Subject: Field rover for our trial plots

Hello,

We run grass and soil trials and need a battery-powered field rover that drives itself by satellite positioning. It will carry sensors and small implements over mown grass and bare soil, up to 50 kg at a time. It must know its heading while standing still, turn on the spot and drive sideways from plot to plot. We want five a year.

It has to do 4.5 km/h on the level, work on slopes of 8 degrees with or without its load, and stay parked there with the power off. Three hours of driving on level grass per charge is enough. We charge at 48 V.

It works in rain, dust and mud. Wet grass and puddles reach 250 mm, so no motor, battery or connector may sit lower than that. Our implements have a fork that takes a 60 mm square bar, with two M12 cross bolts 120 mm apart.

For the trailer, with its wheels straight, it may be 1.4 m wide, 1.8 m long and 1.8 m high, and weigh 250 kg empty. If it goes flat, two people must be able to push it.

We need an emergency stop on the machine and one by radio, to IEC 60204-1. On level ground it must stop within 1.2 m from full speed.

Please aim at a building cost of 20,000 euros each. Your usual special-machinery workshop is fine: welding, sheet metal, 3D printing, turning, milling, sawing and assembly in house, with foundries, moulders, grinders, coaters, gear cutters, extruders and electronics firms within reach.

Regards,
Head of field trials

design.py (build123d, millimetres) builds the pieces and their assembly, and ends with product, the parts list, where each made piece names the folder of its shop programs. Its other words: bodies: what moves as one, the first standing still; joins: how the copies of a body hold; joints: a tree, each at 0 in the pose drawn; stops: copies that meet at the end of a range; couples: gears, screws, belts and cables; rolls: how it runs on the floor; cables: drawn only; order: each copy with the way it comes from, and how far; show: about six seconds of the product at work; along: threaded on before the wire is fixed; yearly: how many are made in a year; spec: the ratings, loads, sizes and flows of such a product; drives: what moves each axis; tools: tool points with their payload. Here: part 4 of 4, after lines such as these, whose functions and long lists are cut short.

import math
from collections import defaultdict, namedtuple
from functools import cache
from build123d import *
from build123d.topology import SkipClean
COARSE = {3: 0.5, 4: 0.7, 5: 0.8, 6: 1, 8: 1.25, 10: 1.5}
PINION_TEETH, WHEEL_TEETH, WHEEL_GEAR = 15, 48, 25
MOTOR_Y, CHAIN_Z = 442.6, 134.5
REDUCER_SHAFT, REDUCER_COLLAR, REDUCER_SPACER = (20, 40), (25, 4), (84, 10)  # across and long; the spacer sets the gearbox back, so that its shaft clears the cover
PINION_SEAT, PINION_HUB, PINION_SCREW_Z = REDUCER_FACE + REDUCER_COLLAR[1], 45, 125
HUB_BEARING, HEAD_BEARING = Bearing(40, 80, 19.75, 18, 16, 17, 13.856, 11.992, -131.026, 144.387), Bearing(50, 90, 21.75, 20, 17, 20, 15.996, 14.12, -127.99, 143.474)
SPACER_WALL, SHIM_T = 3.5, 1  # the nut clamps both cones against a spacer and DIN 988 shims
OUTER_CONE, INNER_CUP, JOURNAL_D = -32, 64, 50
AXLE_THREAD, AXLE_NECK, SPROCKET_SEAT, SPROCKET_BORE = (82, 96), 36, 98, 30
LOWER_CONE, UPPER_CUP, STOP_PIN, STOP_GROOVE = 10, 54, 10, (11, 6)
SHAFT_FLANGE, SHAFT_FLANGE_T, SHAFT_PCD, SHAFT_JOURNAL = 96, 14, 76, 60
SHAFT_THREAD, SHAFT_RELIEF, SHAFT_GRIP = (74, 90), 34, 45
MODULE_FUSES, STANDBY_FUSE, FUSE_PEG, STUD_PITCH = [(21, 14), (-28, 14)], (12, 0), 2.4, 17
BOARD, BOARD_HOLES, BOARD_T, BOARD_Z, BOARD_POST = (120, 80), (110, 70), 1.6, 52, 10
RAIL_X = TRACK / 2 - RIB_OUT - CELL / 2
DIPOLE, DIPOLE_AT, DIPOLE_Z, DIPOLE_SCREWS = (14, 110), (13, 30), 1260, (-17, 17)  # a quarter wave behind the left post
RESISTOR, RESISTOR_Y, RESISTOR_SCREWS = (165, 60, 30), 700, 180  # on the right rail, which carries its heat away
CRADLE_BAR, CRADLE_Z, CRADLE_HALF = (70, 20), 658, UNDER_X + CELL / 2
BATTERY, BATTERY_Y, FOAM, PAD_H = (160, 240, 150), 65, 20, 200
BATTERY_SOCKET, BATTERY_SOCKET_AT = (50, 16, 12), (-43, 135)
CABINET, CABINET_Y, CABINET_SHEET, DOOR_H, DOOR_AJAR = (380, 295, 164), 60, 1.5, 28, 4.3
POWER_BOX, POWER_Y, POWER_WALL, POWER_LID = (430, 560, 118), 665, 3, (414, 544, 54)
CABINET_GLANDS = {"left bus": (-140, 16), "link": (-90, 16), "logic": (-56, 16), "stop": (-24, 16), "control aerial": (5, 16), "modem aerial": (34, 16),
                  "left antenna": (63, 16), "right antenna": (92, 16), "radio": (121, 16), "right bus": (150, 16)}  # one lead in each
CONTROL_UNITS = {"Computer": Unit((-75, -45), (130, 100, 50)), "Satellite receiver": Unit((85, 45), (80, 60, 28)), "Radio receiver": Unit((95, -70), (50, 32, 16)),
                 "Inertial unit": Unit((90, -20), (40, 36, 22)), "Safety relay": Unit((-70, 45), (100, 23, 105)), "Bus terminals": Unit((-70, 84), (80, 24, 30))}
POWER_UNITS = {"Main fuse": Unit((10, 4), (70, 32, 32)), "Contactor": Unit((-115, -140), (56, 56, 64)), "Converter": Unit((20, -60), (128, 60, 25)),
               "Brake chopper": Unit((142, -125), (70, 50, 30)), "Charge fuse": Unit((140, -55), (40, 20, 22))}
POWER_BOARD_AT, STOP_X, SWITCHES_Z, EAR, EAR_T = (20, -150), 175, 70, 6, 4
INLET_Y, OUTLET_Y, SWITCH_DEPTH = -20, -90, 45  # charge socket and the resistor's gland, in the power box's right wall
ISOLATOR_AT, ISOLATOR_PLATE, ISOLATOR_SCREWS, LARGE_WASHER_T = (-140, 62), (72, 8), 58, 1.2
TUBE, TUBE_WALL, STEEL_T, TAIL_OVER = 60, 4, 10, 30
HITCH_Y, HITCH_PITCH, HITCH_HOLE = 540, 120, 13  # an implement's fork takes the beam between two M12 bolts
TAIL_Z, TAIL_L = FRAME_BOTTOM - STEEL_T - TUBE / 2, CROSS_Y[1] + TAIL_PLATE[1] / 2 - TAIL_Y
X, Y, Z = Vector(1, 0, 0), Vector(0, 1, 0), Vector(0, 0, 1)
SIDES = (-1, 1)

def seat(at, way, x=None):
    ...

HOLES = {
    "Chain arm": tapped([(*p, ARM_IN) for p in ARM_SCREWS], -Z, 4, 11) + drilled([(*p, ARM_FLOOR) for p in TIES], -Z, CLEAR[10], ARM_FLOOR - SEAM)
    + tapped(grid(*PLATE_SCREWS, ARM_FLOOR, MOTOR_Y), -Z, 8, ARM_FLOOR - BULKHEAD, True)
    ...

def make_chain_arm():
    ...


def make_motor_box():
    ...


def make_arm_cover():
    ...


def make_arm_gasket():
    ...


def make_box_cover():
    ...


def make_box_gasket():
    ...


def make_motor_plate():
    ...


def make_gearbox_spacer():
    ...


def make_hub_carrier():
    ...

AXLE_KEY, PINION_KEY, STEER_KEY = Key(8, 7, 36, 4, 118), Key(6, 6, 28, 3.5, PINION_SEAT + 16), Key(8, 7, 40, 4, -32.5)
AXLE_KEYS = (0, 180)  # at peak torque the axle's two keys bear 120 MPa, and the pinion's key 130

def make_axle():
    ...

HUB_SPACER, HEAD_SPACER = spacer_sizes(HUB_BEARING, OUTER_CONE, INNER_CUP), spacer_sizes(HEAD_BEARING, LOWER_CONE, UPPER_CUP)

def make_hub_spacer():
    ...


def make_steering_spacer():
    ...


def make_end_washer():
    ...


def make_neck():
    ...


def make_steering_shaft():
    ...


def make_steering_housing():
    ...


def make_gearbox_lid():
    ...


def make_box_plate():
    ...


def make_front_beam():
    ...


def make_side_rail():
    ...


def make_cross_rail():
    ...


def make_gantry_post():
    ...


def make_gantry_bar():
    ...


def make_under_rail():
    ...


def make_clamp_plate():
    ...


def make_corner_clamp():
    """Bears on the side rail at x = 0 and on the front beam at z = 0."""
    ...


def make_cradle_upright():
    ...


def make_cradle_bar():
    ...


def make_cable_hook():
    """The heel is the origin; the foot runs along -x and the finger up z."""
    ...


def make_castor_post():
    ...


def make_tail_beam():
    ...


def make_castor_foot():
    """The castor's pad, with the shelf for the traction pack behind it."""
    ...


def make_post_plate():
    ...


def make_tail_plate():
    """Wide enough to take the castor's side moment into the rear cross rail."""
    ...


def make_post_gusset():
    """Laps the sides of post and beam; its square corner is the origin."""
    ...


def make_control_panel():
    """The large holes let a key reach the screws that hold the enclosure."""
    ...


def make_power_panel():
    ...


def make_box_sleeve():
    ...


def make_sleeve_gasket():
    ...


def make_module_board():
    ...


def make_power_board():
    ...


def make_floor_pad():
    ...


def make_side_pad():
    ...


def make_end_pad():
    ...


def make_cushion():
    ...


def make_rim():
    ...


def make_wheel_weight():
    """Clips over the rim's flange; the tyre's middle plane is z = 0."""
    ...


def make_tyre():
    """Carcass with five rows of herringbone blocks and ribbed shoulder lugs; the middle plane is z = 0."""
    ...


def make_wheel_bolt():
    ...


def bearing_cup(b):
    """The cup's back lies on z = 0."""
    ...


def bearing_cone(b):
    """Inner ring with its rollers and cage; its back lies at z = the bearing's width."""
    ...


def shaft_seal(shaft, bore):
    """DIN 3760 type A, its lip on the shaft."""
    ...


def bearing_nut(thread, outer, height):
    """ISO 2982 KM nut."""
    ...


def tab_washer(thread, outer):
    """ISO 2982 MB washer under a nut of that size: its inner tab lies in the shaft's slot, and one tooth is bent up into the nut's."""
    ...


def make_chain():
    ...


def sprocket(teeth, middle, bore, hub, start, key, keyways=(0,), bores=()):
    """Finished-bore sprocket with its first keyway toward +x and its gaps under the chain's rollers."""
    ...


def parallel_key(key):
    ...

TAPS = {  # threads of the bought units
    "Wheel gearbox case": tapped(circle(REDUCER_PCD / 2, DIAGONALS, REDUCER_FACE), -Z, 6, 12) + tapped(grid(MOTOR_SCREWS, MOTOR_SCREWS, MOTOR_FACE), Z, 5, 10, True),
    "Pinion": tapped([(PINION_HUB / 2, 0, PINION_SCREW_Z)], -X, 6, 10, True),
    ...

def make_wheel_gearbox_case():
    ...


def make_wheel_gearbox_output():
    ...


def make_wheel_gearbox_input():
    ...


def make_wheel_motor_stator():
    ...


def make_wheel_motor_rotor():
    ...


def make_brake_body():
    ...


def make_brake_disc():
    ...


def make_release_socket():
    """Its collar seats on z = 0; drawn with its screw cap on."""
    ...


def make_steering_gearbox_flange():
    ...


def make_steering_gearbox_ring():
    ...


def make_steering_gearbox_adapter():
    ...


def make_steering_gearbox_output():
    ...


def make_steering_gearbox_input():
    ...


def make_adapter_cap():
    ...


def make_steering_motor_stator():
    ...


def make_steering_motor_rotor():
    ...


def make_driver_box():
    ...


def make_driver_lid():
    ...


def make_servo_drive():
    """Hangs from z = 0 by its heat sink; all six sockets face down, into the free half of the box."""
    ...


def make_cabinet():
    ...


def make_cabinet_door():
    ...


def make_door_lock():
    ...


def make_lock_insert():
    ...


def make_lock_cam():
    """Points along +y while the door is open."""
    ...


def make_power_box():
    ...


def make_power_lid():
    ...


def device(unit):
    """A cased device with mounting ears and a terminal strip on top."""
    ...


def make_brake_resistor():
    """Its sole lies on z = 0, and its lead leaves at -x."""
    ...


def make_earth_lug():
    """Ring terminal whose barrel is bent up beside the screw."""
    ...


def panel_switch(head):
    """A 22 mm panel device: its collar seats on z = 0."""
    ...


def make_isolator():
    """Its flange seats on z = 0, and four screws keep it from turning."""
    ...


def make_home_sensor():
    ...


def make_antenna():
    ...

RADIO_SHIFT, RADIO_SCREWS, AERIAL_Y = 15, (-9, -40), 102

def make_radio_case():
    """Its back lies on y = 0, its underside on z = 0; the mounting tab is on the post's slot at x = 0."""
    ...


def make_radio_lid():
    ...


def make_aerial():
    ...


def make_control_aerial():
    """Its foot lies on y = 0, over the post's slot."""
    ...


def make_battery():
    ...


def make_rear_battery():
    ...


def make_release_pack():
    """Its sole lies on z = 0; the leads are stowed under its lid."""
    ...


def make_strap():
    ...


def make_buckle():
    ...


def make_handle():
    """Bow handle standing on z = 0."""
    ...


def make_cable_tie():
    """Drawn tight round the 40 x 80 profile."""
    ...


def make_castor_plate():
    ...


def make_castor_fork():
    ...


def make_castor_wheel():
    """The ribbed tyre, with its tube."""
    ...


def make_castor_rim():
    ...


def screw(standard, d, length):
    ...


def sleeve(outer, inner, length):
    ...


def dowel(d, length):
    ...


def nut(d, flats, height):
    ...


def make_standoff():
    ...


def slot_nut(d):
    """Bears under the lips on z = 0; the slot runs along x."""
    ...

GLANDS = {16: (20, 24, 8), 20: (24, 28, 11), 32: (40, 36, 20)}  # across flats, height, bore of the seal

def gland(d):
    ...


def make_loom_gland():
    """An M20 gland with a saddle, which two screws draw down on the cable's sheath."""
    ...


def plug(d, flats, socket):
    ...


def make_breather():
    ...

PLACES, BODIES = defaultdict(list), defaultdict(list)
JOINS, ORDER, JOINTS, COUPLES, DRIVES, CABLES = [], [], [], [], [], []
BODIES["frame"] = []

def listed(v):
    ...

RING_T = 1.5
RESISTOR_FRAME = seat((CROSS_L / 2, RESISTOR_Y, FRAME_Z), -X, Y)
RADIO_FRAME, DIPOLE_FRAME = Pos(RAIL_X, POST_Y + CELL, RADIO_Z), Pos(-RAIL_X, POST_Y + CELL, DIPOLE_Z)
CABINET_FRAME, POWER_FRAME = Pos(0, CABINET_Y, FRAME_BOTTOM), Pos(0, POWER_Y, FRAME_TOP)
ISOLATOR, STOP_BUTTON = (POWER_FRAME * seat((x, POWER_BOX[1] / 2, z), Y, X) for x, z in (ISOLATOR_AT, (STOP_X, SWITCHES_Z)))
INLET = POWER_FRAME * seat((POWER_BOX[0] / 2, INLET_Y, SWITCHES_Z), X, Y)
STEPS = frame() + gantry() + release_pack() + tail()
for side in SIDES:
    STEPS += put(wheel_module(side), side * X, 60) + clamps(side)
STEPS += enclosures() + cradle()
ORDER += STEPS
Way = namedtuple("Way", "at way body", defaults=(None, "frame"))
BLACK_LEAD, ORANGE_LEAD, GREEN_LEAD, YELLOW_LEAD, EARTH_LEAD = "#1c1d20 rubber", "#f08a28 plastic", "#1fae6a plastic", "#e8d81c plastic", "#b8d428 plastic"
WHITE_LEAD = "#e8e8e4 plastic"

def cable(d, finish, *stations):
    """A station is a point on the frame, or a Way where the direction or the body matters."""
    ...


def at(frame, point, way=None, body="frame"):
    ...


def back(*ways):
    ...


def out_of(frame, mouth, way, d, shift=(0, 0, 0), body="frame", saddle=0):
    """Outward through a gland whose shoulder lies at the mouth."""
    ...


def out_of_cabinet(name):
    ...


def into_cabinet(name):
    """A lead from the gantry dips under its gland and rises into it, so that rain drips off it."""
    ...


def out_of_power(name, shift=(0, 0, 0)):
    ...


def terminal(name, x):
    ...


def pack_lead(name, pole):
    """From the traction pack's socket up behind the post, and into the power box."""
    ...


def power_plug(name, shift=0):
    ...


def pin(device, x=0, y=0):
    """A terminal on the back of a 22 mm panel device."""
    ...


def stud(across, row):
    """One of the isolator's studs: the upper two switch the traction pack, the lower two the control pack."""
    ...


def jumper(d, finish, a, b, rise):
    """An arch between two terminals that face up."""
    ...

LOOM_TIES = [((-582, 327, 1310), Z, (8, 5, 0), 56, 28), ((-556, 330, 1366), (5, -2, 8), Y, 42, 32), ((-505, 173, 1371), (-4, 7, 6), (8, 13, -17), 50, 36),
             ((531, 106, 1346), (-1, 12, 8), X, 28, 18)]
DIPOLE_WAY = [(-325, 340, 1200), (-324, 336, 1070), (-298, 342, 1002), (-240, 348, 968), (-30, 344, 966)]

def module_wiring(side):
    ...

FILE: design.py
def body_wiring():
    socket = Vector(BATTERY_SOCKET_AT[0], BATTERY_Y + BATTERY[1] / 2 + BATTERY_SOCKET[1], CRADLE_Z + CRADLE_BAR[1] / 2 + FOAM + BATTERY_SOCKET_AT[1])
    cable(8, ORANGE_LEAD, Way(socket + X * 13, Y), (-34, 252, 868), (-46, 252, 960), (-82, 264, 1030), (-128, 312, 1066), *back(*out_of_power("plus")),
          (-160, 460, 1072), (-195, 560, 1048), (-186, 760, 1038), *back(stud(-1, -1)))
    cable(8, ORANGE_LEAD, Way(socket - X * 13, Y), (-60, 256, 868), (-72, 272, 945), (-98, 288, 995), (-130, 322, 1028), *back(*out_of_power("minus")),
          (-104, 456, 1028), (-60, 505, 1032), (-56, 552, 1062), (-24, 590, 1086), *back(terminal("Converter", -16)))
    cable(5, ORANGE_LEAD, stud(1, -1), (-124, 760, 1038), (-112, 672, 1046), (-84, 634, 1062), (-42, 614, 1074), *back(terminal("Converter", -40)))
    cable(8, ORANGE_LEAD, *pack_lead("plus", -1), (72, 820, 1058), (44, 704, 1092), *back(terminal("Main fuse", 25)))
    cable(8, ORANGE_LEAD, terminal("Main fuse", -25), (-32, 700, 1094), (-108, 800, 1074), *back(stud(1, 1)))
    cable(8, ORANGE_LEAD, terminal("Contactor", -18), (-146, 562, 1128), (-168, 670, 1108), (-162, 790, 1076), *back(stud(-1, 1)))
    jumper(8, ORANGE_LEAD, terminal("Contactor", 18), power_plug("supply", -STUD_PITCH / 2), 30)
    cable(8, BLACK_LEAD, *pack_lead("minus", 1), (112, 800, 1060), (60, 650, 1108), (-4, 548, 1092), *back(power_plug("supply", STUD_PITCH / 2)))
    cable(3, ORANGE_LEAD, terminal("Contactor", -9), (-100, 506, 1122), (-20, 496, 1096), *back(power_plug("standby")))
    jumper(5, BLACK_LEAD, power_plug("converter"), terminal("Converter", 50), 36)
    for pole in SIDES:
        post = power_plug("supply", pole * STUD_PITCH / 2)
        cable(4, BLACK_LEAD, post._replace(at=post.at - Y * 5), (12 + 4 * pole, 500, 1072 - 4 * pole), (90, 520, 1104 - 4 * pole), *back(terminal("Brake chopper", -20 - 5 * pole)))
    cable(6, BLACK_LEAD, terminal("Brake chopper", 4), (164, 558, 1078), *out_of(POWER_FRAME, (POWER_BOX[0] / 2, OUTLET_Y, SWITCHES_Z), X, 16), (282, 566, 1030), (296, 572, 972),
          at(RESISTOR_FRAME, (-RESISTOR[0] / 2, 0, RESISTOR[2] / 2), X))
    cable(4, ORANGE_LEAD, pin(INLET, -5), *back(terminal("Charge fuse", 0)))
    cable(4, ORANGE_LEAD, terminal("Charge fuse", -12), (108, 626, 1074), (46, 654, 1078), *back(terminal("Main fuse", 14)))
    cable(4, BLACK_LEAD, pin(INLET), (132, 634, 1090), (60, 570, 1100), (8, 536, 1070), *back(post._replace(at=post.at + Y * 5)))
    cable(3, GREEN_LEAD, pin(INLET, 5), (156, 650, 1074), (166, 680, 1088), (170, 790, 1066), *back(pin(STOP_BUTTON, -5)))
    for name, start, over, end in (("link", terminal("Contactor", 4), [(-108, 500, 1116), (-96, 450, 1084)], -28),
                                   ("logic", terminal("Converter", -55), [(-44, 582, 1100), (-62, 540, 1090), (-58, 470, 1068)], 8),
                                   ("stop", pin(STOP_BUTTON, 5), [(182, 740, 1084), (150, 590, 1124), (25, 462, 1104)], 28)):
        cable(6, GREEN_LEAD, start, *over, *out_of_power(name), *back(*out_of_cabinet(name)), (CABINET_GLANDS[name][0] * 0.85 - 12, 140, 1071), *back(terminal("Safety relay", end)))
    cable(5, WHITE_LEAD, at(RADIO_FRAME, (RADIO_SHIFT - 5, AERIAL_Y + 16, -20), -Z), (RAIL_X + 10, 418, 1228), (RAIL_X + 18, 364, 1240), (RAIL_X + 18, 336, 1195), (RAIL_X + 10, 333, 1080),
          (RAIL_X - 22, 338, 1012), (260, 346, 974), (160, 342, 966), *into_cabinet("radio"), (82, 155, 1066), (0, 112, 1079), *back(terminal("Safety relay", 41)))
    for k, name, over, end in ((-1, "control aerial", [(14, 110, 1020), (66, 20, 1004)], terminal("Radio receiver", -14)), (1, "modem aerial", [(42, 136, 1008)], terminal("Satellite receiver", -33))):
        line = [Vector(p) + (2.8 * k, 2.8 * k, 0) for p in DIPOLE_WAY]
        line[-1] += X * 12 * k
        cable(5, BLACK_LEAD, at(DIPOLE_FRAME, Vector(*DIPOLE_AT, -10) + X * 2.8 * k, -Z), *line, *into_cabinet(name), *over, *back(end))
    cable(5, GREEN_LEAD, terminal("Bus terminals", 8), (-40, 138, 1014), (-6, 104, 1030), (-14, 44, 1024), *back(terminal("Computer", 54)))
    cable(5, GREEN_LEAD, terminal("Bus terminals", -10), (-92, 146, 1036), (-104, 128, 1068), *back(terminal("Safety relay", -41)))
    jumper(5, BLACK_LEAD, terminal("Safety relay", -10), terminal("Computer", -10), 32)
    for name, x, port, rise in (("Satellite receiver", 22, 42, 42), ("Inertial unit", 0, 30, 58), ("Radio receiver", 0, 18, 70)):
        jumper(4, BLACK_LEAD, terminal(name, x), terminal("Computer", port), rise)


for side in SIDES:
    module_wiring(side)
body_wiring()
for middle, along, across, w, h in LOOM_TIES:
    cable(3, BLACK_LEAD, *[at(seat(middle, along, Vector(along).cross(Vector(across)).cross(Vector(along))), p, way)
                           for p, way in (((-w / 2, 0, 0), Y), ((0, h / 2, 0), X), ((w / 2, 0, 0), -Y), ((0, -h / 2, 0), -X), ((-w / 2, 0, 3), Y))])


# ---------------------------------------------------------------- parts list

def threads(bores):
    return [{"male": False, "d": b.d, "pitch": b.pitch, "from": listed(b.at + b.way * (b.counterbore or (0, 0))[1]), "to": listed(b.at + b.way * b.depth)} for b in bores if b.kind == "tap"]


def thread(male, d, pitch, low, high):
    return [{"male": male, "d": d, "pitch": pitch, "from": [0, 0, low], "to": [0, 0, high]}]


ALUMINIUM, EXTRUSION, SHEET, STEEL = "aluminium 6061-T6", "aluminium 6063-T6", "aluminium 5052-H32", "structural steel S355"
BRIGHT, ANODISED, ORANGE, BLACK = "aluminium", "anodised aluminium", "#f5a068 foam", "black plastic"
MADE = {
    **{name: (ALUMINIUM, BRIGHT) for name in ("Chain arm", "Motor box", "Motor plate", "Hub carrier", "Neck", "Steering housing", "Gearbox lid", "Clamp plate", "Corner clamp", "Cradle upright", "Cradle bar")},
    **{name: (EXTRUSION, ANODISED) for name in ("Front beam", "Side rail", "Cross rail", "Gantry post", "Gantry bar", "Under rail")},
    **{name: (SHEET, BRIGHT) for name in ("Box plate", "Control panel", "Power panel")},
    **{name: (SHEET, "brushed aluminium") for name in ("Arm cover", "Box cover")},
    **{name: ("rubber NBR", "black rubber") for name in ("Arm gasket", "Box gasket")},
    **{name: ("steel C45", "zinc steel") for name in ("Axle", "Steering shaft", "End washer")},
    **{name: (STEEL, "black paint") for name in ("Castor post", "Tail beam", "Castor foot", "Post plate", "Tail plate", "Post gusset")},
    **{name: ("foam", ORANGE) for name in ("Floor pad", "Side pad", "End pad", "Cushion")},
    **{name: ("FR4", "green") for name in ("Module board", "Power board")},
    **{name: ("steel C45", "steel") for name in ("Hub spacer", "Steering spacer")},
    "Cable hook": (STEEL, "zinc steel"), "Gearbox spacer": (ALUMINIUM, BRIGHT), "Box sleeve": (ALUMINIUM, BRIGHT), "Sleeve gasket": ("rubber NBR", "black rubber"),
}
OUTSIDE_THREADS = {"Axle": thread(True, HUB_BEARING.bore, 1.5, AXLE_THREAD[0], AXLE_THREAD[1]), "Steering shaft": thread(True, HEAD_BEARING.bore, 1.5, *SHAFT_THREAD)}
SCREWS = {
    "Cover screw": ("ISO7380", 4, 12), "Button screw M6x12": ("ISO7380", 6, 12), "Button screw M6x16": ("ISO7380", 6, 16), "Button screw M8x16": ("ISO7380", 8, 16),
    "Core screw": ("ISO7380", 8, 25), "Countersunk screw M6": ("ISO10642", 6, 16), "Lid screw": ("ISO7380", 8, 20), "Set screw": ("ISO4026", 8, 10),
    "Countersunk screw M6x25": ("ISO10642", 6, 25), "Pinion screw": ("ISO4026", 6, 10), "Pack screw": ("ISO4762", 8, 25),
    "Board screw": ("ISO4762", 3, 8), "Earth screw": ("ISO4762", 4, 6), "Cap screw M4x8": ("ISO4762", 4, 8), "Cap screw M4x16": ("ISO4762", 4, 16), "Brake screw": ("ISO4762", 3, 35),
    "Cap screw M5x10": ("ISO4762", 5, 10), "Cap screw M5x12": ("ISO4762", 5, 12), "Cap screw M5x14": ("ISO4762", 5, 14), "Cap screw M5x16": ("ISO4762", 5, 16), "Motor screw": ("ISO4762", 5, 20),
    "Cap screw M8x14": ("ISO4762", 8, 14), "Cap screw M8x20": ("ISO4762", 8, 20), "Shaft screw": ("ISO4762", 8, 25), "Neck screw": ("ISO4762", 8, 40),
    "Cap screw M8x40": ("ISO4762", 8, 40), "Cap screw M8x55": ("ISO4762", 8, 55),
    "Clamp screw": ("ISO4762", 8, 65), "Gearbox screw": ("ISO4762", 10, 25), "Castor screw": ("ISO4762", 10, 25), "Seam screw": ("ISO4762", 10, 55),
}
DOWELS = {"Seam dowel": (6, 20), "Stop pin": (STOP_PIN, 20), "Neck dowel": (8, 16), "Hinge pin": (4, 36)}
WHEEL_GEARBOX, STEERING_GEARBOX = "planetary gearbox 80 mm, two stages, 25:1, 110 N m, shaft 20 x 40, bearings for 2.5 kN across it", "planetary gearbox 115 mm, 64:1, 120 N m"
WHEEL_MOTOR, STEERING_MOTOR = "flat brushless motor 96 x 56, 48 V 450 W, 1.15 N m, 3.3 N m peak, 3750 rpm, with encoder and rear shaft", "servo motor 80 mm, 48 V 750 W, 2.39 N m, 3000 rpm, with multi-turn absolute encoder"
BRAKE, CASTOR = "spring-applied holding brake 1 N m, 24 V 9 W, bore 8, 56 x 29", "swivel castor, top plate 140 x 110, pneumatic tyre 3.00-4 6PR, 260 x 85, 200 kg"
RADIO_STOP, CAR_WHEEL, LASHING = "radio emergency stop receiver 24 V, with whip aerial", "car wheel: steel rim 6J x 15, 4 x 114.3, ET45, with tyre 185/60 R15 M+S", "lashing strap 25 mm with cam buckle"
LOCK = "quarter-turn lock M22, double bit, with O-ring friction"
HUB_TAPER, HEAD_TAPER = "taper roller bearing 30208, 40 x 80 x 19.75", "taper roller bearing 30210, 50 x 90 x 21.75"
UNITS = {  # name as sold, material, finish, grams, threads on the axis
    "Rim": (CAR_WHEEL, "steel", "black paint", 7400), "Tyre": (CAR_WHEEL, "rubber", "#2e2f31 rubber", 8200),

    "Wheel bolt": ("wheel bolt M12 x 1.5 x 24, 19 across flats", "steel", "zinc steel", 70, thread(True, 12, 1.5, 0, -24)),
    "Locking screw": ("countersunk socket screw M6 x 16, 10.9, with nylon locking patch", "steel", "blackened steel", 4, thread(True, 6, 1, -3.7, -16)),
    "Hub bearing cup": (HUB_TAPER, "bearing steel 100Cr6", "ground steel", 140), "Hub bearing cone": (HUB_TAPER, "bearing steel 100Cr6", "ground steel", 280),
    "Steering bearing cup": (HEAD_TAPER, "bearing steel 100Cr6", "ground steel", 180), "Steering bearing cone": (HEAD_TAPER, "bearing steel 100Cr6", "ground steel", 360),
    "Hub seal": ("rotary shaft seal 50 x 80 x 8, type A, nbr", "rubber NBR", "black rubber", 38), "Steering seal": ("rotary shaft seal 60 x 90 x 8, type A, nbr", "rubber NBR", "black rubber", 45),
    "Hub nut": ("bearing nut KM8, M40 x 1.5", "steel", "steel", 85, thread(False, 40, 1.5, 0, 9)), "Hub tab washer": ("tab washer MB8", "steel", "steel", 12),
    "Steering nut": ("bearing nut KM10, M50 x 1.5", "steel", "steel", 150, thread(False, 50, 1.5, 0, 11)), "Steering tab washer": ("tab washer MB10", "steel", "steel", 16),
    "Hub shim": ("shim ring 40 x 50 x 1, steel, DIN 988", "steel", "steel", 5.5), "Steering shim": ("shim ring 50 x 62 x 1, steel, DIN 988", "steel", "steel", 8),
    "Wheel weight": ("clip-on wheel weight 15 g, for steel rims", "zinc", "zinc steel", 15),
    "Chain": ("roller chain 08B-1, simplex, 102 pitches", "steel", "steel", 900),
    "Wheel sprocket": ("sprocket 08B-1, 48 teeth, bore 30, two keyways 8", "steel C45", "blackened steel", 2000), "Pinion": ("sprocket 08B-1, 15 teeth, 30 long, finished bore 20 with keyway 6 and M6 over it", "steel C45", "blackened steel", 360),
    **{name: (f"parallel key DIN6885 A {k.width} x {k.height} x {k.length}", "steel C45", "steel", round(k.width * k.height * k.length * 0.0073))
       for name, k in (("Axle key", AXLE_KEY), ("Pinion key", PINION_KEY), ("Steering key", STEER_KEY))},
    "Wheel gearbox case": (WHEEL_GEARBOX, "steel", "blackened steel", 1350), "Wheel gearbox output": (WHEEL_GEARBOX, "steel", "steel", 750), "Wheel gearbox input": (WHEEL_GEARBOX, "steel", "steel", 500),
    "Wheel motor stator": (WHEEL_MOTOR, "aluminium", "black paint", 1100), "Wheel motor rotor": (WHEEL_MOTOR, "steel", "steel", 400),
    "Brake body": (BRAKE, "steel", "zinc steel", 305), "Brake disc": (BRAKE, "steel", "blackened steel", 25),
    "Release socket": ("panel socket, 2 poles, 60 V 3 A, thread M12 x 1.5, IP67, with blocking diode and cap", "brass", "nickel", 16, thread(True, 12, 1.5, 0, -10)),
    "Steering gearbox flange": (STEERING_GEARBOX, "aluminium", BRIGHT, 1000), "Steering gearbox ring": (STEERING_GEARBOX, "steel", "black paint", 2200),
    "Steering gearbox adapter": (STEERING_GEARBOX, "aluminium", BRIGHT, 1000), "Steering gearbox output": (STEERING_GEARBOX, "steel", "steel", 1900),
    "Steering gearbox input": (STEERING_GEARBOX, "steel", "steel", 1400),
    "Steering motor stator": (STEERING_MOTOR, "steel", "black paint", 1700), "Steering motor rotor": (STEERING_MOTOR, "steel", "steel", 600),
    "Adapter cap": ("push-in cap for a 12 mm hole", "PA6", "white plastic", 1),
    "Home sensor": ("inductive proximity sensor M12 x 1, 10 to 60 V, 4 mm", "brass", "nickel", 25, thread(True, 12, 1, 0, 6)),
    "Breather": ("pressure vent M12 x 1.5", "PA6", "white plastic", 6, thread(True, 12, 1.5, 0, -9)),
    "Large plug": ("screw plug M20 x 1.5, hexagon head and socket", "steel", "blackened steel", 38, thread(True, 20, 1.5, 0, -9)),
    "Small plug": ("screw plug M12 x 1.5, hexagon head", "steel", "blackened steel", 15, thread(True, 12, 1.5, 0, -9)),
    "Large sealing ring": ("sealing ring DIN7603 20 x 27 x 1.5, copper", "copper", "copper", 3), "Small sealing ring": ("sealing ring DIN7603 12 x 19 x 1.5, copper", "copper", "copper", 2),
    "Drive sealing ring": ("sealing ring DIN7603 5 x 9 x 1, copper", "copper", "copper", 0.4),
    **{f"Gland M{d}": (f"cable gland M{d} x 1.5, nylon, IP68" + ", two-hole seal" * (d == 32), "PA6", BLACK, d - 8, thread(True, d, 1.5, 0, -8)) for d in GLANDS},
    "Loom gland": ("cable gland M20 x 1.5 with strain-relief saddle, brass, IP68", "brass", "nickel", 55, thread(True, 20, 1.5, 0, -8)),
    **{f"Slot nut M{d}": (f"T-slot nut for profile, slot 8, M{d}, steel", "mild steel", "zinc steel", 13, thread(False, d, COARSE[d], 1.2 * (d < 8), -6.4)) for d in (4, 6, 8)},
    "Driver box": ("die-cast enclosure 220 x 180 x 115, base, drilled", "aluminium A380", "#b4b8c2 paint", 1300), "Driver lid": ("die-cast enclosure 220 x 180 x 115, lid with seal", "aluminium A380", "#b4b8c2 paint", 500),
    "Servo drive": ("servo drive 48 V 20 A, 60 A peak, CANopen, with two-channel STO, quick-stop input, and a diode-blocked brake switch on a 24 V terminal of its own", "aluminium", "black paint", 380),
    "Cabinet": ("steel enclosure 380 x 300 x 190, body, drilled", "steel", "#e4e4e0 paint", 4300), "Cabinet door": ("steel enclosure 380 x 300 x 190, door with seal", "steel", "#e4e4e0 paint", 1700),
    "Door lock": (LOCK, "PA6", BLACK, 12, thread(True, 22, 1.5, 0, -20)), "Lock insert": (LOCK, "zinc", "black paint", 25),
    "Lock cam": ("cam for a quarter-turn lock, 35 long, square 8", "steel", "zinc steel", 16),
    "Power box": ("polycarbonate enclosure 560 x 430 x 170, base, drilled", "PC", "#e8e8e4 plastic", 2200), "Power lid": ("polycarbonate enclosure 560 x 430 x 170, smoked lid with seal", "PC", "#2c2e30 plastic", 1350),
    "Computer": ("fanless control computer 24 V 15 W, CAN, serial and digital I/O", "aluminium", "dark grey paint", 650),
    "Satellite receiver": ("RTK satellite receiver with heading and LTE modem, two antennas, 5 V USB", "aluminium", "blue paint", 120), "Radio receiver": ("radio-control receiver 2.4 GHz with aerial socket, 5 V, serial", "ABS", BLACK, 20),
    "Inertial unit": ("inertial measurement unit, 5 V USB", "aluminium", "orange paint", 55), "Safety relay": ("safety relay 24 V, two channels, 6 A, two instant and two 2 s delayed contacts, with contactor monitoring", "PA6", "yellow plastic", 235),
    "Bus terminals": ("terminal block, 7 poles of 4 clamps each, 60 V 10 A", "PA6", "grey plastic", 60),
    "Main fuse": ("bolt-down fuse 58 V 80 A in its holder", "PA6", BLACK, 70), "Contactor": ("DC contactor 48 V 150 A with precharge and mirror contact, coil 24 V 6 W", "PA6", BLACK, 350),
    "Converter": ("DC converter and LiFePO4 charger, 48 V to 24 V, 100 W, with battery and load terminals", "aluminium", BRIGHT, 290),
    "Brake chopper": ("brake chopper 48 V, switches at 56 V, 15 A, with its fuse", "aluminium", "black paint", 120),
    "Brake resistor": ("aluminium-clad brake resistor 4.7 ohm, 200 W, 700 W for 10 s, IP65, with thermal switch", "aluminium", ANODISED, 520),
    "Charge fuse": ("blade fuse 58 V 20 A in its holder", "PA6", BLACK, 25),
    "Charge socket": ("charge socket 22 mm, 60 V 20 A, IP67, touch-proof, with pilot contact and cap", "PA6", BLACK, 45, thread(True, 22, 1.5, 0, -14)),
    "Stop button": ("emergency stop button 22 mm, 40 mm head, twist release, 2 NC", "PA6", "red plastic", 60, thread(True, 22, 1.5, 0, -14)),
    "Isolator": ("battery isolator switch, two poles, 58 V 150 A, flange 72 x 72 with gasket, studs M8, IP66", "PA6", "red plastic", 310),
    "Large washer M5": ("washer ISO7093 5.3 x 15 x 1.2", "steel", "zinc steel", 1.4),
    "Switch nut": ("hex lock nut M22x1.5", "PA6", BLACK, 4, thread(False, 22, 1.5, 0, 6)),
    "Standoff": ("hexagon standoff M3 x 10, male and female", "brass", "nickel", 2, thread(True, 3, 0.5, 0, -5) + thread(False, 3, 0.5, BOARD_POST, 2)),
    "Bonded seal": ("bonded seal M8, 8.7 x 14 x 1, steel ring with NBR lip", "steel", "zinc steel", 1), "Thick washer": ("washer DIN7349 8.4 x 21 x 4", "steel", "zinc steel", 9),
    "Earth lug": ("ring terminal M4 for 6 mm2", "copper", "nickel", 2),
    "Control aerial": ("wall-mount aerial, 2.4 GHz and LTE, two leads, IP67", "ABS", BLACK, 45),
    "Antenna": ("active satellite antenna L1/L2, screw mount", "ABS", BLACK, 170),
    "Radio stop case": (RADIO_STOP, "ABS", BLACK, 520), "Radio stop lid": (RADIO_STOP, "ABS", "#f0a800 plastic", 90), "Aerial": (RADIO_STOP, "rubber", "black rubber", 25),
    "Battery": ("LiFePO4 battery pack 24 V 20 Ah, with 10 A fuse, protection board and thermistor, shrink-wrapped", "PVC", "#1c3fa8 plastic", 4750),
    "Rear battery": ("LiFePO4 battery pack 48 V 30 Ah, 90 A, 150 A for 10 s, with 125 A fuse, protection board, thermistor and pressure vent, in an IP67 aluminium case with M8 inserts", "aluminium", ANODISED, 14250),
    "Release pack": ("lithium battery pack 24 V 3 Ah, 16 AA primary cells, with fuse, in an IP67 case with leads of 1 m and 2 m for the release sockets", "PC", "yellow plastic", 700),
    "Strap": (LASHING, "fabric", "#f0401e fabric", 60), "Buckle": (LASHING, "zinc", "zinc steel", 35),
    "Handle": ("bow handle 140 mm, polyamide", "PA6", BLACK, 85), "Cable tie": ("cable tie 4.8 x 300, nylon", "PA6", "white plastic", 2),
    "Castor plate": (CASTOR, "zinc steel", "zinc steel", 723), "Castor fork": (CASTOR, "zinc steel", "zinc steel", 1500),
    "Castor wheel": (CASTOR, "rubber", "#2e2f31 rubber", 950), "Castor rim": (CASTOR, "zinc steel", "zinc steel", 750),
}


def parts_list():
    pieces = {name: {"folder": name.lower().replace(" ", "_"), "material": material, "finish": finish} for name, (material, finish) in MADE.items()}
    pieces |= {name: {"bought": f"{standard} M{d}x{length}"} for name, (standard, d, length) in SCREWS.items()}
    pieces["Cover screw"]["finish"] = "zinc steel"
    pieces |= {name: {"bought": f"ISO2338 {d}x{length}"} for name, (d, length) in DOWELS.items()}
    pieces |= {"Washer M8": {"bought": "ISO7089 M8"}, "Castor nut": {"bought": "ISO7040 M10"}, "Isolator nut": {"bought": "ISO7040 M5"}}
    pieces |= {name: {"bought": unit[0], "material": unit[1], "finish": unit[2], "grams": unit[3]} for name, unit in UNITS.items()}
    for name, piece in pieces.items():
        cut = threads(HOLES.get(name, []) + TAPS.get(name, [])) + OUTSIDE_THREADS.get(name, []) + sum(UNITS.get(name, ())[4:], [])
        if cut:
            piece["threads"] = cut
    return pieces


def copies(name, shape):
    return [place * shape for place in PLACES[name]]


if __name__ == "__main__":
    assembly = Compound(children=[
        *copies("Chain arm", make_chain_arm()),  # Chain arm
        *copies("Motor box", make_motor_box()),  # Motor box
        *copies("Motor plate", make_motor_plate()),  # Motor plate
        *copies("Hub carrier", make_hub_carrier()),  # Hub carrier
        *copies("Neck", make_neck()),  # Neck
        *copies("Steering housing", make_steering_housing()),  # Steering housing
        *copies("Gearbox lid", make_gearbox_lid()),  # Gearbox lid
        *copies("Clamp plate", make_clamp_plate()),  # Clamp plate
        *copies("Corner clamp", make_corner_clamp()),  # Corner clamp
        *copies("Cradle upright", make_cradle_upright()),  # Cradle upright
        *copies("Cradle bar", make_cradle_bar()),  # Cradle bar
        *copies("Front beam", make_front_beam()),  # Front beam
        *copies("Side rail", make_side_rail()),  # Side rail
        *copies("Cross rail", make_cross_rail()),  # Cross rail
        *copies("Gantry post", make_gantry_post()),  # Gantry post
        *copies("Gantry bar", make_gantry_bar()),  # Gantry bar
        *copies("Under rail", make_under_rail()),  # Under rail
        *copies("Box plate", make_box_plate()),  # Box plate
        *copies("Control panel", make_control_panel()),  # Control panel
        *copies("Power panel", make_power_panel()),  # Power panel
        *copies("Arm cover", make_arm_cover()),  # Arm cover
        *copies("Box cover", make_box_cover()),  # Box cover
        *copies("Arm gasket", make_arm_gasket()),  # Arm gasket
        *copies("Box gasket", make_box_gasket()),  # Box gasket
        *copies("Axle", make_axle()),  # Axle
        *copies("Steering shaft", make_steering_shaft()),  # Steering shaft
        *copies("End washer", make_end_washer()),  # End washer
        *copies("Hub spacer", make_hub_spacer()),  # Hub spacer
        *copies("Steering spacer", make_steering_spacer()),  # Steering spacer
        *copies("Castor post", make_castor_post()),  # Castor post
        *copies("Tail beam", make_tail_beam()),  # Tail beam
        *copies("Castor foot", make_castor_foot()),  # Castor foot
        *copies("Post plate", make_post_plate()),  # Post plate
        *copies("Tail plate", make_tail_plate()),  # Tail plate
        *copies("Post gusset", make_post_gusset()),  # Post gusset
        *copies("Floor pad", make_floor_pad()),  # Floor pad
        *copies("Side pad", make_side_pad()),  # Side pad
        *copies("End pad", make_end_pad()),  # End pad
        *copies("Cushion", make_cushion()),  # Cushion
        *copies("Module board", make_module_board()),  # Module board
        *copies("Power board", make_power_board()),  # Power board
        *copies("Cable hook", make_cable_hook()),  # Cable hook
        *copies("Gearbox spacer", make_gearbox_spacer()),  # Gearbox spacer
        *copies("Box sleeve", make_box_sleeve()),  # Box sleeve
        *copies("Sleeve gasket", make_sleeve_gasket()),  # Sleeve gasket
        *copies("Cover screw", screw(*SCREWS["Cover screw"])),  # Cover screw
        *copies("Button screw M6x12", screw(*SCREWS["Button screw M6x12"])),  # Button screw M6x12
        *copies("Button screw M6x16", screw(*SCREWS["Button screw M6x16"])),  # Button screw M6x16
        *copies("Button screw M8x16", screw(*SCREWS["Button screw M8x16"])),  # Button screw M8x16
        *copies("Core screw", screw(*SCREWS["Core screw"])),  # Core screw
        *copies("Countersunk screw M6", screw(*SCREWS["Countersunk screw M6"])),  # Countersunk screw M6
        *copies("Lid screw", screw(*SCREWS["Lid screw"])),  # Lid screw
        *copies("Set screw", screw(*SCREWS["Set screw"])),  # Set screw
        *copies("Countersunk screw M6x25", screw(*SCREWS["Countersunk screw M6x25"])),  # Countersunk screw M6x25
        *copies("Pinion screw", screw(*SCREWS["Pinion screw"])),  # Pinion screw
        *copies("Pack screw", screw(*SCREWS["Pack screw"])),  # Pack screw
        *copies("Board screw", screw(*SCREWS["Board screw"])),  # Board screw
        *copies("Earth screw", screw(*SCREWS["Earth screw"])),  # Earth screw
        *copies("Cap screw M4x8", screw(*SCREWS["Cap screw M4x8"])),  # Cap screw M4x8
        *copies("Cap screw M4x16", screw(*SCREWS["Cap screw M4x16"])),  # Cap screw M4x16
        *copies("Brake screw", screw(*SCREWS["Brake screw"])),  # Brake screw
        *copies("Cap screw M5x10", screw(*SCREWS["Cap screw M5x10"])),  # Cap screw M5x10
        *copies("Cap screw M5x12", screw(*SCREWS["Cap screw M5x12"])),  # Cap screw M5x12
        *copies("Cap screw M5x14", screw(*SCREWS["Cap screw M5x14"])),  # Cap screw M5x14
        *copies("Cap screw M5x16", screw(*SCREWS["Cap screw M5x16"])),  # Cap screw M5x16
        *copies("Motor screw", screw(*SCREWS["Motor screw"])),  # Motor screw
        *copies("Cap screw M8x14", screw(*SCREWS["Cap screw M8x14"])),  # Cap screw M8x14
        *copies("Cap screw M8x20", screw(*SCREWS["Cap screw M8x20"])),  # Cap screw M8x20
        *copies("Shaft screw", screw(*SCREWS["Shaft screw"])),  # Shaft screw
        *copies("Neck screw", screw(*SCREWS["Neck screw"])),  # Neck screw
        *copies("Cap screw M8x40", screw(*SCREWS["Cap screw M8x40"])),  # Cap screw M8x40
        *copies("Cap screw M8x55", screw(*SCREWS["Cap screw M8x55"])),  # Cap screw M8x55
        *copies("Clamp screw", screw(*SCREWS["Clamp screw"])),  # Clamp screw
        *copies("Gearbox screw", screw(*SCREWS["Gearbox screw"])),  # Gearbox screw
        *copies("Castor screw", screw(*SCREWS["Castor screw"])),  # Castor screw
        *copies("Seam screw", screw(*SCREWS["Seam screw"])),  # Seam screw
        *copies("Seam dowel", dowel(*DOWELS["Seam dowel"])),  # Seam dowel
        *copies("Stop pin", dowel(*DOWELS["Stop pin"])),  # Stop pin
        *copies("Neck dowel", dowel(*DOWELS["Neck dowel"])),  # Neck dowel
        *copies("Hinge pin", dowel(*DOWELS["Hinge pin"])),  # Hinge pin
        *copies("Washer M8", sleeve(16, 8.4, 1.6)),  # Washer M8
        *copies("Castor nut", nut(10, 16, 11.4)),  # Castor nut
        *copies("Isolator nut", nut(5, 8, 6.2)),  # Isolator nut
        *copies("Large washer M5", sleeve(15, 5.3, LARGE_WASHER_T)),  # Large washer M5
        *copies("Rim", make_rim()),  # Rim
        *copies("Tyre", make_tyre()),  # Tyre
        *copies("Wheel bolt", make_wheel_bolt()),  # Wheel bolt
        *copies("Wheel weight", make_wheel_weight()),  # Wheel weight
        *copies("Locking screw", screw(*SCREWS["Countersunk screw M6"])),  # Locking screw
        *copies("Hub bearing cup", bearing_cup(HUB_BEARING)),  # Hub bearing cup
        *copies("Hub bearing cone", bearing_cone(HUB_BEARING)),  # Hub bearing cone
        *copies("Steering bearing cup", bearing_cup(HEAD_BEARING)),  # Steering bearing cup
        *copies("Steering bearing cone", bearing_cone(HEAD_BEARING)),  # Steering bearing cone
        *copies("Hub seal", shaft_seal(JOURNAL_D, HUB_BEARING.od)),  # Hub seal
        *copies("Steering seal", shaft_seal(SHAFT_JOURNAL, HEAD_BEARING.od)),  # Steering seal
        *copies("Hub nut", bearing_nut(HUB_BEARING.bore, 58, 9)),  # Hub nut
        *copies("Steering nut", bearing_nut(HEAD_BEARING.bore, 70, 11)),  # Steering nut
        *copies("Hub tab washer", tab_washer(HUB_BEARING.bore, 58)),  # Hub tab washer
        *copies("Steering tab washer", tab_washer(HEAD_BEARING.bore, 70)),  # Steering tab washer
        *copies("Hub shim", sleeve(50, HUB_SPACER[1], SHIM_T)),  # Hub shim
        *copies("Steering shim", sleeve(62, HEAD_SPACER[1], SHIM_T)),  # Steering shim
        *copies("Chain", make_chain()),  # Chain
        *copies("Wheel sprocket", sprocket(WHEEL_TEETH, Vector(), SPROCKET_BORE, 60, SPROCKET_SEAT, AXLE_KEY, AXLE_KEYS)),  # Wheel sprocket
        *copies("Pinion", sprocket(PINION_TEETH, Y * MOTOR_Y, REDUCER_SHAFT[0], PINION_HUB, PINION_SEAT, PINION_KEY, bores=TAPS["Pinion"])),  # Pinion
        *copies("Axle key", parallel_key(AXLE_KEY)),  # Axle key
        *copies("Pinion key", parallel_key(PINION_KEY)),  # Pinion key
        *copies("Steering key", parallel_key(STEER_KEY)),  # Steering key
        *copies("Wheel gearbox case", make_wheel_gearbox_case()),  # Wheel gearbox case
        *copies("Wheel gearbox output", make_wheel_gearbox_output()),  # Wheel gearbox output
        *copies("Wheel gearbox input", make_wheel_gearbox_input()),  # Wheel gearbox input
        *copies("Wheel motor stator", make_wheel_motor_stator()),  # Wheel motor stator
        *copies("Wheel motor rotor", make_wheel_motor_rotor()),  # Wheel motor rotor
        *copies("Brake body", make_brake_body()),  # Brake body
        *copies("Brake disc", make_brake_disc()),  # Brake disc
        *copies("Release socket", make_release_socket()),  # Release socket
        *copies("Steering gearbox flange", make_steering_gearbox_flange()),  # Steering gearbox flange
        *copies("Steering gearbox ring", make_steering_gearbox_ring()),  # Steering gearbox ring
        *copies("Steering gearbox adapter", make_steering_gearbox_adapter()),  # Steering gearbox adapter
        *copies("Steering gearbox output", make_steering_gearbox_output()),  # Steering gearbox output
        *copies("Steering gearbox input", make_steering_gearbox_input()),  # Steering gearbox input
        *copies("Steering motor stator", make_steering_motor_stator()),  # Steering motor stator
        *copies("Steering motor rotor", make_steering_motor_rotor()),  # Steering motor rotor
        *copies("Adapter cap", make_adapter_cap()),  # Adapter cap
        *copies("Home sensor", make_home_sensor()),  # Home sensor
        *copies("Breather", make_breather()),  # Breather
        *copies("Large plug", plug(20, 22, 10)),  # Large plug
        *copies("Small plug", plug(12, 15, 0)),  # Small plug
        *copies("Large sealing ring", sleeve(27, 20.3, RING_T)),  # Large sealing ring
        *copies("Small sealing ring", sleeve(19, 12.2, RING_T)),  # Small sealing ring
        *copies("Drive sealing ring", sleeve(9, 5.2, 1)),  # Drive sealing ring
        *copies("Gland M16", gland(16)),  # Gland M16
        *copies("Gland M20", gland(20)),  # Gland M20
        *copies("Gland M32", gland(32)),  # Gland M32
        *copies("Loom gland", make_loom_gland()),  # Loom gland
        *copies("Slot nut M4", slot_nut(4)),  # Slot nut M4
        *copies("Slot nut M6", slot_nut(6)),  # Slot nut M6
        *copies("Slot nut M8", slot_nut(8)),  # Slot nut M8
        *copies("Driver box", make_driver_box()),  # Driver box
        *copies("Driver lid", make_driver_lid()),  # Driver lid
        *copies("Servo drive", make_servo_drive()),  # Servo drive
        *copies("Cabinet", make_cabinet()),  # Cabinet
        *copies("Cabinet door", make_cabinet_door()),  # Cabinet door
        *copies("Door lock", make_door_lock()),  # Door lock
        *copies("Lock insert", make_lock_insert()),  # Lock insert
        *copies("Lock cam", make_lock_cam()),  # Lock cam
        *copies("Power box", make_power_box()),  # Power box
        *copies("Power lid", make_power_lid()),  # Power lid
        *copies("Computer", device(CONTROL_UNITS["Computer"])),  # Computer
        *copies("Satellite receiver", device(CONTROL_UNITS["Satellite receiver"])),  # Satellite receiver
        *copies("Radio receiver", device(CONTROL_UNITS["Radio receiver"])),  # Radio receiver
        *copies("Inertial unit", device(CONTROL_UNITS["Inertial unit"])),  # Inertial unit
        *copies("Safety relay", device(CONTROL_UNITS["Safety relay"])),  # Safety relay
        *copies("Bus terminals", device(CONTROL_UNITS["Bus terminals"])),  # Bus terminals
        *copies("Main fuse", device(POWER_UNITS["Main fuse"])),  # Main fuse
        *copies("Contactor", device(POWER_UNITS["Contactor"])),  # Contactor
        *copies("Converter", device(POWER_UNITS["Converter"])),  # Converter
        *copies("Brake chopper", device(POWER_UNITS["Brake chopper"])),  # Brake chopper
        *copies("Brake resistor", make_brake_resistor()),  # Brake resistor
        *copies("Charge fuse", device(POWER_UNITS["Charge fuse"])),  # Charge fuse
        *copies("Charge socket", panel_switch("cap")),  # Charge socket
        *copies("Stop button", panel_switch("mushroom")),  # Stop button
        *copies("Isolator", make_isolator()),  # Isolator
        *copies("Switch nut", nut(22, 28, 6)),  # Switch nut
        *copies("Standoff", make_standoff()),  # Standoff
        *copies("Bonded seal", sleeve(14, 8.7, 1)),  # Bonded seal
        *copies("Thick washer", sleeve(21, 8.4, 4)),  # Thick washer
        *copies("Earth lug", make_earth_lug()),  # Earth lug
        *copies("Antenna", make_antenna()),  # Antenna
        *copies("Radio stop case", make_radio_case()),  # Radio stop case
        *copies("Radio stop lid", make_radio_lid()),  # Radio stop lid
        *copies("Aerial", make_aerial()),  # Aerial
        *copies("Control aerial", make_control_aerial()),  # Control aerial
        *copies("Battery", make_battery()),  # Battery
        *copies("Rear battery", make_rear_battery()),  # Rear battery
        *copies("Release pack", make_release_pack()),  # Release pack
        *copies("Strap", make_strap()),  # Strap
        *copies("Buckle", make_buckle()),  # Buckle
        *copies("Handle", make_handle()),  # Handle
        *copies("Cable tie", make_cable_tie()),  # Cable tie
        *copies("Castor plate", make_castor_plate()),  # Castor plate
        *copies("Castor fork", make_castor_fork()),  # Castor fork
        *copies("Castor wheel", make_castor_wheel()),  # Castor wheel
        *copies("Castor rim", make_castor_rim()),  # Castor rim
    ])

product = {
    "name": "Two-module field rover",
    "yearly": 5,
    "pieces": parts_list(),
    "bodies": dict(BODIES),
    "joins": JOINS,
    "joints": JOINTS,
    "couples": COUPLES,
    "drives": DRIVES,
    "stops": [{"joint": "door", "at": -DOOR_AJAR, "between": ["Cabinet door-1", "Cabinet-1"]}],
    "rolls": {"along": [0, -1, 0], "wheels": [["left wheel", "Tyre-1"], ["right wheel", "Tyre-2"], ["castor wheel", "Castor wheel-1"]]},
    "tools": [{"on": "Tail beam-1", "at": [0, HITCH_Y, TAIL_Z - TUBE / 2], "payload_kg": 50}],
    # 48 V rail: traction pack, 1.5 kWh, with its own 125 A fuse -> 80 A fuse -> isolator -> contactor -> power board (50 A fuse a module) -> black supply lead
    #   with its earth -> module board (30 A fuse a drive) -> steering drive and wheel drive. All four drives take 55 A at their rating and 116 A at their peak.
    #   The chopper on the power board's studs puts braking power into the resistor when the pack is full or the contactor open.
    #   Charge socket -> 20 A fuse -> the pack's side of the 80 A fuse; its pilot contact lies in the stop loop, so the rover can't drive off while plugged in.
    # 24 V rail: control pack in the cradle, 10 A -> the isolator's second pole -> converter -> "logic" lead -> safety relay, computer, radio stop, brakes.
    #   The converter charges that pack; it is fed ahead of the contactor, through the power board's 5 A fuse. No two packs lie in parallel.
    # 5 V rail: the computer's USB, 0.5 A a port -> satellite receiver (two antenna leads), inertial unit, radio receiver; both radios use the control aerial.
    # Steering motor, absolute encoder and home sensor: the steering drive, by the "motor", "encoder" and "sensor" leads.
    # Wheel motor: the wheel drive, by the power loom; its encoder by the signal loom.
    # Brake, 24 V 0.4 A: safety relay -> BRAKE core -> the wheel drive's brake switch -> power loom. It takes nothing from the 48 V rail, so a motor that
    #   generates can't hold it open. 24 V on a leg's release socket opens that brake, so that a dead rover can be pushed.
    #   The release pack supplies both sockets; its two leads are plugged in only for pushing.
    # Green bus lead, one a module, from the bus terminals through the module board to both drives: CAN_H and CAN_L from the computer, terminated on the board;
    #   STOP, STO_A, STO_B and BRAKE from the safety relay; GND.
    # Stop button ("stop" lead) and radio stop open the safety relay, for a stop of category 1 (IEC 60204-1) in which the computer has no part.
    #   At once it drops STOP, and the drives brake at 1.2 m/s2: 0.9 m from full speed. After 2 s one delayed contact drops STO_A and the contactor's coil
    #   ("link" lead, with the mirror contact), and the other STO_B and BRAKE: all four drives lose their torque and both brakes close.
    # Slopes up to 8 degrees. The tail lifts at 2.9 m/s2, 16.4 degrees or 96 N m a wheel. The drives ramp at 1 m/s2, and hold braking and reverse torque to 90 N m.
    #   The brakes give 80 N m a wheel and 89 with the gears' drag: 1.45 and 1.6 times what the full load asks on 8 degrees. If the 24 V fails they stop the
    #   rover from 1.47 m/s in 0.5 m on the level and 1.3 m down 8 degrees, tail down. For brakes 15% too strong, the inertial unit allows 1 m/s down more than 4 degrees.
    #   The computer keeps the tail downhill, and parks the rover with its wheels toed in.
    # The plugs and crimps at the ends of the leads are not drawn
    "cables": CABLES,
    "order": ORDER,
    "show": [{"move": {"roll": 1200}, "seconds": 2},
             {"move": {"left steering": 70, "right steering": 70}, "seconds": 1},
             {"move": {"left steering": -70, "right steering": -70}, "seconds": 1.4},
             {"move": {"left steering": 0, "right steering": 0}, "seconds": 0.8},
             {"move": {"roll": 2000}, "seconds": 1.3}],
    "spec": {"grams": 190000, "volts": 48},
}
